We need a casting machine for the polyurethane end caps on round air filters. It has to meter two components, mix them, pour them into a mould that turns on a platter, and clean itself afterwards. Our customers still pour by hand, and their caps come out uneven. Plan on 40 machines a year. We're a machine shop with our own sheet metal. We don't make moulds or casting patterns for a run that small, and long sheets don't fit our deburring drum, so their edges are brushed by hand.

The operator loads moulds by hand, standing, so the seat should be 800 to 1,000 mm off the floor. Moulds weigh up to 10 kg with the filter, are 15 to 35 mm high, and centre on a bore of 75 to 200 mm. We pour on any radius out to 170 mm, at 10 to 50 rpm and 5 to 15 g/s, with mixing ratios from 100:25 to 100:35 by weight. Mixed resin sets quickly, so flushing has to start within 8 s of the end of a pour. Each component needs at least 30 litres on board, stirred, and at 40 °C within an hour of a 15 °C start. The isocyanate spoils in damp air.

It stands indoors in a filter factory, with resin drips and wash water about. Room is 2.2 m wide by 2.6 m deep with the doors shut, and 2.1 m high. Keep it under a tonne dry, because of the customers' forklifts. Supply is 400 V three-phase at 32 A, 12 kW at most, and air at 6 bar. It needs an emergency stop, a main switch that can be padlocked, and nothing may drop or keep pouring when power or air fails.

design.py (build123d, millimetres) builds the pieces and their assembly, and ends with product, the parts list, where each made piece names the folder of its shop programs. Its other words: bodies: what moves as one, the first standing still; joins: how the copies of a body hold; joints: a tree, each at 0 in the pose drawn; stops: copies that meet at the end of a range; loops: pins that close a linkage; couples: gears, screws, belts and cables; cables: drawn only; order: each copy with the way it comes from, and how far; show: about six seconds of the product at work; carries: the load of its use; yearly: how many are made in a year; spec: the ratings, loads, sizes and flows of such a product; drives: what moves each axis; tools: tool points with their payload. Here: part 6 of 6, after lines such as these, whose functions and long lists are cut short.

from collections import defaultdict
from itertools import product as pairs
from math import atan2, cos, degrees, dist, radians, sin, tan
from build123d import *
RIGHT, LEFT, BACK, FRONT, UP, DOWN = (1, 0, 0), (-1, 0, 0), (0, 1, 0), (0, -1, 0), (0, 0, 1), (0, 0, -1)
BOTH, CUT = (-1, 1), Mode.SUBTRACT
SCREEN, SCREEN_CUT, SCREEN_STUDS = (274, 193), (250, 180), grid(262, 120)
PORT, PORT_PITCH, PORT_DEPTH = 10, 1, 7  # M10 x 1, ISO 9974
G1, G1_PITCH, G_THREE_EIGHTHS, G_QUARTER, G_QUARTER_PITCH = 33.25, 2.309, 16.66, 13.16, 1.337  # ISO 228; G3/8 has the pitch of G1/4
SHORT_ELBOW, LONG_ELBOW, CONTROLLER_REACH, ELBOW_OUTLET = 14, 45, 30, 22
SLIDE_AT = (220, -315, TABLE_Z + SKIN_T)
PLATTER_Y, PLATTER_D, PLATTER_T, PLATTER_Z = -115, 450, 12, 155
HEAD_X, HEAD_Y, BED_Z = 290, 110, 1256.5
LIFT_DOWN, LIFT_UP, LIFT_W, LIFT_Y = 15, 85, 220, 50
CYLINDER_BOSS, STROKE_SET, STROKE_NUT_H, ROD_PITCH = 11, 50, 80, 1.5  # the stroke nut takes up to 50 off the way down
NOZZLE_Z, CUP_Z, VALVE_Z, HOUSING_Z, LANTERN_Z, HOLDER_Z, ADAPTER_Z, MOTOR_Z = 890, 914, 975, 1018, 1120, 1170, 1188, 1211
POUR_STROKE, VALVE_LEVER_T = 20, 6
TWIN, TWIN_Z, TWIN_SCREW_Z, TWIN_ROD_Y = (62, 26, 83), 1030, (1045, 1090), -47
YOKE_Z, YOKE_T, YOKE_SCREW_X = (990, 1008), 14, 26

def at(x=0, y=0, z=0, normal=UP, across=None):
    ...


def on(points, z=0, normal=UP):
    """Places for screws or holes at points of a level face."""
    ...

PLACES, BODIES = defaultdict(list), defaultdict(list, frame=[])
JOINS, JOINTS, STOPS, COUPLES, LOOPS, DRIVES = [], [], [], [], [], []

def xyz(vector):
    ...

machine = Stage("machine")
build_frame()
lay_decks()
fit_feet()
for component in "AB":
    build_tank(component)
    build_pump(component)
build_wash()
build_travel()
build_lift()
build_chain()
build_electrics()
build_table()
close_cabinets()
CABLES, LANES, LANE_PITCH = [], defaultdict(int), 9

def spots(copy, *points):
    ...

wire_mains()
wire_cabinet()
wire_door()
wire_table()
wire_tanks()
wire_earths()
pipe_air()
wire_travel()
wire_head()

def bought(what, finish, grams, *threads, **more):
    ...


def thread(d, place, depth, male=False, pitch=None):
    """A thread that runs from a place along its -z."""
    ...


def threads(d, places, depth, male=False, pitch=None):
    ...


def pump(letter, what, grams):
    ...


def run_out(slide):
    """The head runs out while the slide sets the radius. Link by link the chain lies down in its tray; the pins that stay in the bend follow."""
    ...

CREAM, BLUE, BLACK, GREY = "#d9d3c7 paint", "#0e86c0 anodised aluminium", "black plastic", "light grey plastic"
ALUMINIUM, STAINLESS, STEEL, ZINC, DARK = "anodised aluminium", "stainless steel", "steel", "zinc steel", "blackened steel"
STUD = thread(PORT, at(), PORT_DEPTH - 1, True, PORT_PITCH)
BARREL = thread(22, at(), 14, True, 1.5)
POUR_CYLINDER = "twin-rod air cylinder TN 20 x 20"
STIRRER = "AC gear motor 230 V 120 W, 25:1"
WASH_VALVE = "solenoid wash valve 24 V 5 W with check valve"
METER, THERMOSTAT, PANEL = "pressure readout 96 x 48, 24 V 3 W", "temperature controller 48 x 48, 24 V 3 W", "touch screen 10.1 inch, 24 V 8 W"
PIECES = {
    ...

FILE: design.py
    "Stroke nut": bought("stroke stop with lock nut M16 x 1.5", DARK, 250, thread(16, at(z=STROKE_NUT_H), STROKE_NUT_H - STROKE_SET - 1, pitch=ROD_PITCH)),
    "Rod nut": bought("rod nut M16 x 1.5", ZINC, 18, thread(16, at(z=8), 8, pitch=1.5)),
    "Speed controller": bought("meter-out speed controller G1/4", "chrome", 45, thread(G_QUARTER, at(), PORT_DEPTH - 1, True, G_QUARTER_PITCH)),
    "Pilot valve": bought("solenoid valve 5/3, exhaust centre, with built-in double pilot check, two coils 24 V 3 W", "#34343e plastic", 150),
    "Pour cylinder": bought(POUR_CYLINDER, ALUMINIUM, 290),
    "Pour rods": bought(POUR_CYLINDER, STAINLESS, 150, *threads(4, on([(s * YOKE_SCREW_X, 0) for s in BOTH], YOKE_Z[1] - TWIN_Z, DOWN), 11)),
    "Shaft seal": bought("PTFE lip seal 12 x 22 x 5", "white plastic", 3, material="PTFE"),
    "Short elbow": bought("swivel elbow M10 x 1, stainless", STAINLESS, 35, STUD),
    "Purge elbow": bought("swivel elbow M10 x 1 with check valve, stainless", STAINLESS, 40, STUD),
    "Long elbow": bought("long swivel elbow M10 x 1, stainless", STAINLESS, 55, STUD),
    "Return throttle": bought("angle needle valve M10 x 1 with lock nut, stainless", STAINLESS, 65, STUD),
    "Wash valve": bought(WASH_VALVE, STAINLESS, 170, STUD), "Wash valve coil": bought(WASH_VALVE, BLACK, 50),

    "Tank foam": bought("rigid PU foam, poured", "#e2cf8a plastic", 450, material="foam"),
    "Heater": bought("screw-plug immersion heater G1, 230 V 3000 W, with thermal cut-out", STAINLESS, 1100, thread(G1, at(), 16, True, G1_PITCH)),
    "Wash heater": bought("screw-plug immersion heater G1, 230 V 1500 W, with thermal cut-out", STAINLESS, 700, thread(G1, at(), 16, True, G1_PITCH)),
    "Outlet valve": bought("ball valve G1 with strainer and hose tail, stainless", STAINLESS, 850, thread(G1, at(), 16, True, G1_PITCH)),
    "Lid gasket": bought("FKM flange gasket 410 x 1.5", "black rubber", 130, material="rubber FKM"),
    "Expansion vessel": bought("translucent expansion vessel 1 litre, G3/8, with vented cap", "white plastic", 190, thread(G_THREE_EIGHTHS, at(), 9, True, G_QUARTER_PITCH), material="PPSU"),
    "Drain cock": bought("drain cock M10 x 1 with hose tail", "brass", 40, STUD),
    "Jacket probe": bought("long Pt100 probe M10 x 1, stainless", STAINLESS, 95, STUD),
    "Level probe": bought("capacitive level probe M10 x 1, 24 V, 4 to 20 mA", STAINLESS, 160, STUD),
    "Fill valve": bought("bulkhead solenoid valve 24 V 5 W, with check valve and flow limiter 1 l/min", "brass", 280, BARREL),
    "Temperature probe": bought("Pt100 probe M10 x 1, stainless", STAINLESS, 45, STUD),
    "Pressure sensor": bought("pressure transducer 25 bar, 24 V, stainless", STAINLESS, 110, STUD),
    "Filler bung": bought("rubber bung 60", "black rubber", 100, material="rubber EPDM"),
    "Stirrer motor": bought(STIRRER, "grey paint", 4300), "Stirrer output": bought(STIRRER, STAINLESS, 430),
    "Stirrer seal": bought("PTFE lip seal 15 x 24 x 5", "white plastic", 4, material="PTFE"),
    **pump("A", "gear metering pump 6 cm3 with relief valve", 3500), **pump("B", "gear metering pump 2.4 cm3 with relief valve", 2900),
    "Tube plug": bought("plug for square tube 100 x 100", BLACK, 35, material="LDPE"),
    "Wash pump": bought("air-driven diaphragm pump 1/4 inch", "white plastic", 1200),
    "Funnel": bought("funnel 115", "dark grey plastic", 60, material="HDPE"),
    "Waste pail": bought("pail 10 litres", "white plastic", 450, material="HDPE"),

    "Mounting rail": bought("mounting rail 35 x 7.5", ZINC, 160), "Wire duct": bought("slotted wire duct 40 x 60", "grey plastic", 130, material="PVC"),
    "Isolator": bought("panel-mounted main switch, 4 poles, 400 V 32 A", GREY, 300, thread(22, at(), 12, True, 1.5)),
    "Isolator handle": bought("padlockable rotary handle of the main switch", "#cc3535 plastic", 80, thread(22, at(normal=DOWN), 12, pitch=1.5)),
    "Distribution block": bought("distribution block for three phases and neutral, 400 V 63 A", GREY, 250),
    "Drive terminals": bought("four three-level terminals for phase, neutral and earth, 400 V 24 A", GREY, 120),
    "Breaker": bought("circuit breaker with 30 mA trip, 2 poles, 230 V 16 A", GREY, 240),
    "Heater contactor": bought("contactor, 3 poles, 400 V 25 A, coil 24 V", GREY, 480), "Fuse block": bought("five fuse terminals 24 V, 2 A each, with their 0 V terminals", GREY, 150),
    "Drive breaker": bought("circuit breaker, 4 poles, 400 V 16 A", GREY, 360), "Control breaker": bought("circuit breaker, 2 poles, 230 V 6 A", GREY, 240),
    "Contactor": bought("contactor, 4 poles, 400 V 25 A, coil 24 V", GREY, 480), "Safety relay": bought("two-channel safety relay 24 V with monitored reset", "yellow plastic", 200),
    "Power supply": bought("power supply 230 V to 24 V 10 A", ALUMINIUM, 1000), "PLC": bought("PLC with servo bus, 24 V", GREY, 650),
    "Analogue module": bought("analogue input module 24 V, six current and three Pt100 channels", GREY, 200), "Heater relay": bought("solid-state relay 230 V 25 A with heat sink", BLACK, 420),
    "Stirrer relay": bought("motor starter 230 V 1 A", GREY, 180), "Terminal strip": bought("terminal strip 400 V, with earth terminals", "grey plastic", 700),
    "Servo drive": bought("servo drive 230 V, 5 A, 15 A peak, with safe torque off", "dark grey plastic", 1100),
    "Fan": bought("fan 24 V 6 W, 150 m3/h", BLACK, 180), "Fan filter": bought("filter grille 120 with mat", BLACK, 60, material="ABS"),
    "Board spacer": bought("hexagon spacer M3 x 10", "brass", 2, thread(3, at(), 6, True), thread(3, at(z=10), 7)),
    "Filter regulator": bought("filter regulator G1/4 with gauge and pressure sensor", GREY, 550), "Air dryer": bought("membrane air dryer G1/4", GREY, 450),
    "Blanket regulator": bought("low-pressure regulator G1/4, 20 mbar, with relief valve", GREY, 500),
    "Lock-out valve": bought("padlockable shut-off and exhaust valve G1/4", GREY, 300),
    "Valve manifold": bought("manifold with three solenoid valves 24 V 3 W", ALUMINIUM, 750),
    "Mains gland": bought("cable gland M22 x 1.5", BLACK, 15, BARREL), "Air inlet": bought("bulkhead air coupling M22 x 1.5", "brass", 80, BARREL),

    "Readout": bought(METER, "#30343c plastic", 180), "Readout window": bought(METER, "#74504e plastic", 2),
    "Controller": bought(THERMOSTAT, "#c9c3c0 plastic", 120), "Controller window": bought(THERMOSTAT, "#4d4550 plastic", 2),
    "Touch screen": bought(PANEL, "#3a383e plastic", 900, *threads(4, on(SCREEN_STUDS), 8, True)),
    "Screen foil": bought(PANEL, "#707387 plastic", 50), "Screen glass": bought(PANEL, "#3d4a66 plastic", 70),

    "Selector": bought("selector switch 22 mm, 24 V", BLACK, 45, BARREL),
    "Stop button": bought("emergency stop button 22 mm, two break contacts", "#cc3535 plastic", 60, BARREL),
    "Push button": bought("push button 22 mm, 24 V", "#d42a18 plastic", 40, BARREL),
    "Legend plate": bought("self-adhesive legend plate", "#dcbc28 plastic", 1, material="PVC"),
}

product = {
    "name": "Automatic filter element casting machine",
    "yearly": 40,
    "pieces": PIECES,
    "bodies": BODIES, "joins": JOINS, "joints": JOINTS, "stops": STOPS, "loops": LOOPS, "couples": COUPLES, "drives": DRIVES,
    "tools": [{"on": "Nozzle-1", "at": [HEAD_X, HEAD_Y, NOZZLE_Z], "payload_kg": 1},
              {"on": "Platter-1", "at": [SLIDE_AT[0], SLIDE_AT[1] + PLATTER_Y, SLIDE_AT[2] + PLATTER_Z + PLATTER_T], "payload_kg": 10}],
    # Supply rails
    #   400 V 3~ + N + PE, 32 A: mains cable 5 x 4, gland, four-pole main switch with its handle on the rear wall, distribution block, five breakers
    #   Earth: mains cable, stud beside the gland, terminal strip; from there one wire each to the backplate, the drives, both frames, the control door and the three tanks
    #   230 V 3 x 16 A, drives: three phases and neutral (4 mm2) through the drive breaker and two contactors in series to the drive terminals; from there
    #     one 3 x 2.5 cable a phase to two servo drives (5 A, 15 A peak each), and one to each stirrer starter (1 A)
    #   230 V 13, 13 and 6.5 A, heat: breakers 1 to 3, each on one phase and neutral, heater contactor, three solid-state relays, 3 x 2.5 to three heaters with their own cut-outs
    #   24 V 10 A: control breaker, power supply, five 2 A fuses: 1 PLC and its sensors, 2 analogue module and its sensors, 3 safety relay with the contactors'
    #     coils and the valve board, 4 over the terminal strip to the controllers, readouts and touch screen, 5 fan
    # Motors, each with a 4 x 0.75 power cable and an encoder cable (none has a brake: all axes but the lift are level, and pilot checks hold that)
    #   drive 1 mixer, drive 2 travel, drive 3 slide, drive 4 platter, drive 5 pump A, drive 6 pump B; starters 1 and 2, switched by the PLC: stirrers A and B, 3 x 1
    # Valves, 2 x 0.5: board outputs 1 lift up, 2 lift down, 3 wash, 4 fill of the wash tank (from the water main or a drum pump), 5 pour, 6 purge air, 7 wash pump
    # Sensors, 3 x 0.25: six proximity switches and the lift's reed switches to the PLC; two pressure transducers and the air pressure sensor to the analogue
    #   module and the readouts; each tank's level probe and the Pt100 in its floor to the analogue module. The screen shows them, and a low level bars the next shot
    # Heat control: the Pt100 in each jacket goes over the terminal strip to its controller (85 C at most), whose output runs through the selector under it to the relay
    # The stop button's two contacts go to the safety relay, which tells the PLC and drops all three contactors and all valves: the drives and the heat are cut, the lift
    #   halts where it is, and the pour valves go to return. Only the red button resets it. The fourth selector and the screen go to the PLC
    "cables": CABLES,
    "order": machine.steps,
    "show": [
        {"move": {"lift": LIFT_UP}, "seconds": 0.9},
        *run_out(-60),
        {"move": {"lift": 0}, "seconds": 1},
        {"move": {"pour": POUR_STROKE}, "seconds": 0.2},
        {"move": {"platter": 360, "mixer": 3600, "pump A": 720, "pump B": 540, "stirrer A": 360, "stirrer B": 360}, "seconds": 2, "steady": True},
        {"move": {"pour": 0}, "seconds": 0.2},
        {"move": {"lift": LIFT_UP}, "seconds": 1},
    ],
    "carries": [{"on": ["Platter-1"], "newtons": 100}, *[{"on": [f"Tank base-{k}"], "newtons": 650} for k in (1, 2, 3)]],
    "spec": {
        "grams": 800000,
        "volts": 400, "watts": 12000, "hot": dict.fromkeys(("Heater-1", "Heater-2", "Wash heater-1"), 80),
        "flows": [{"of": medium, "bar": 6, "in": xyz(spots(elbow, (ELBOW_OUTLET - 2, 0, LONG_ELBOW))[0]), "out": [HEAD_X, HEAD_Y, NOZZLE_Z + 2],
                   "open": {"pour": POUR_STROKE}, "shut": {"pour": 0}, "bore": 2.5} for medium, elbow in (("polyol", "Long elbow-1"), ("isocyanate", "Long elbow-2"))],
    },
}
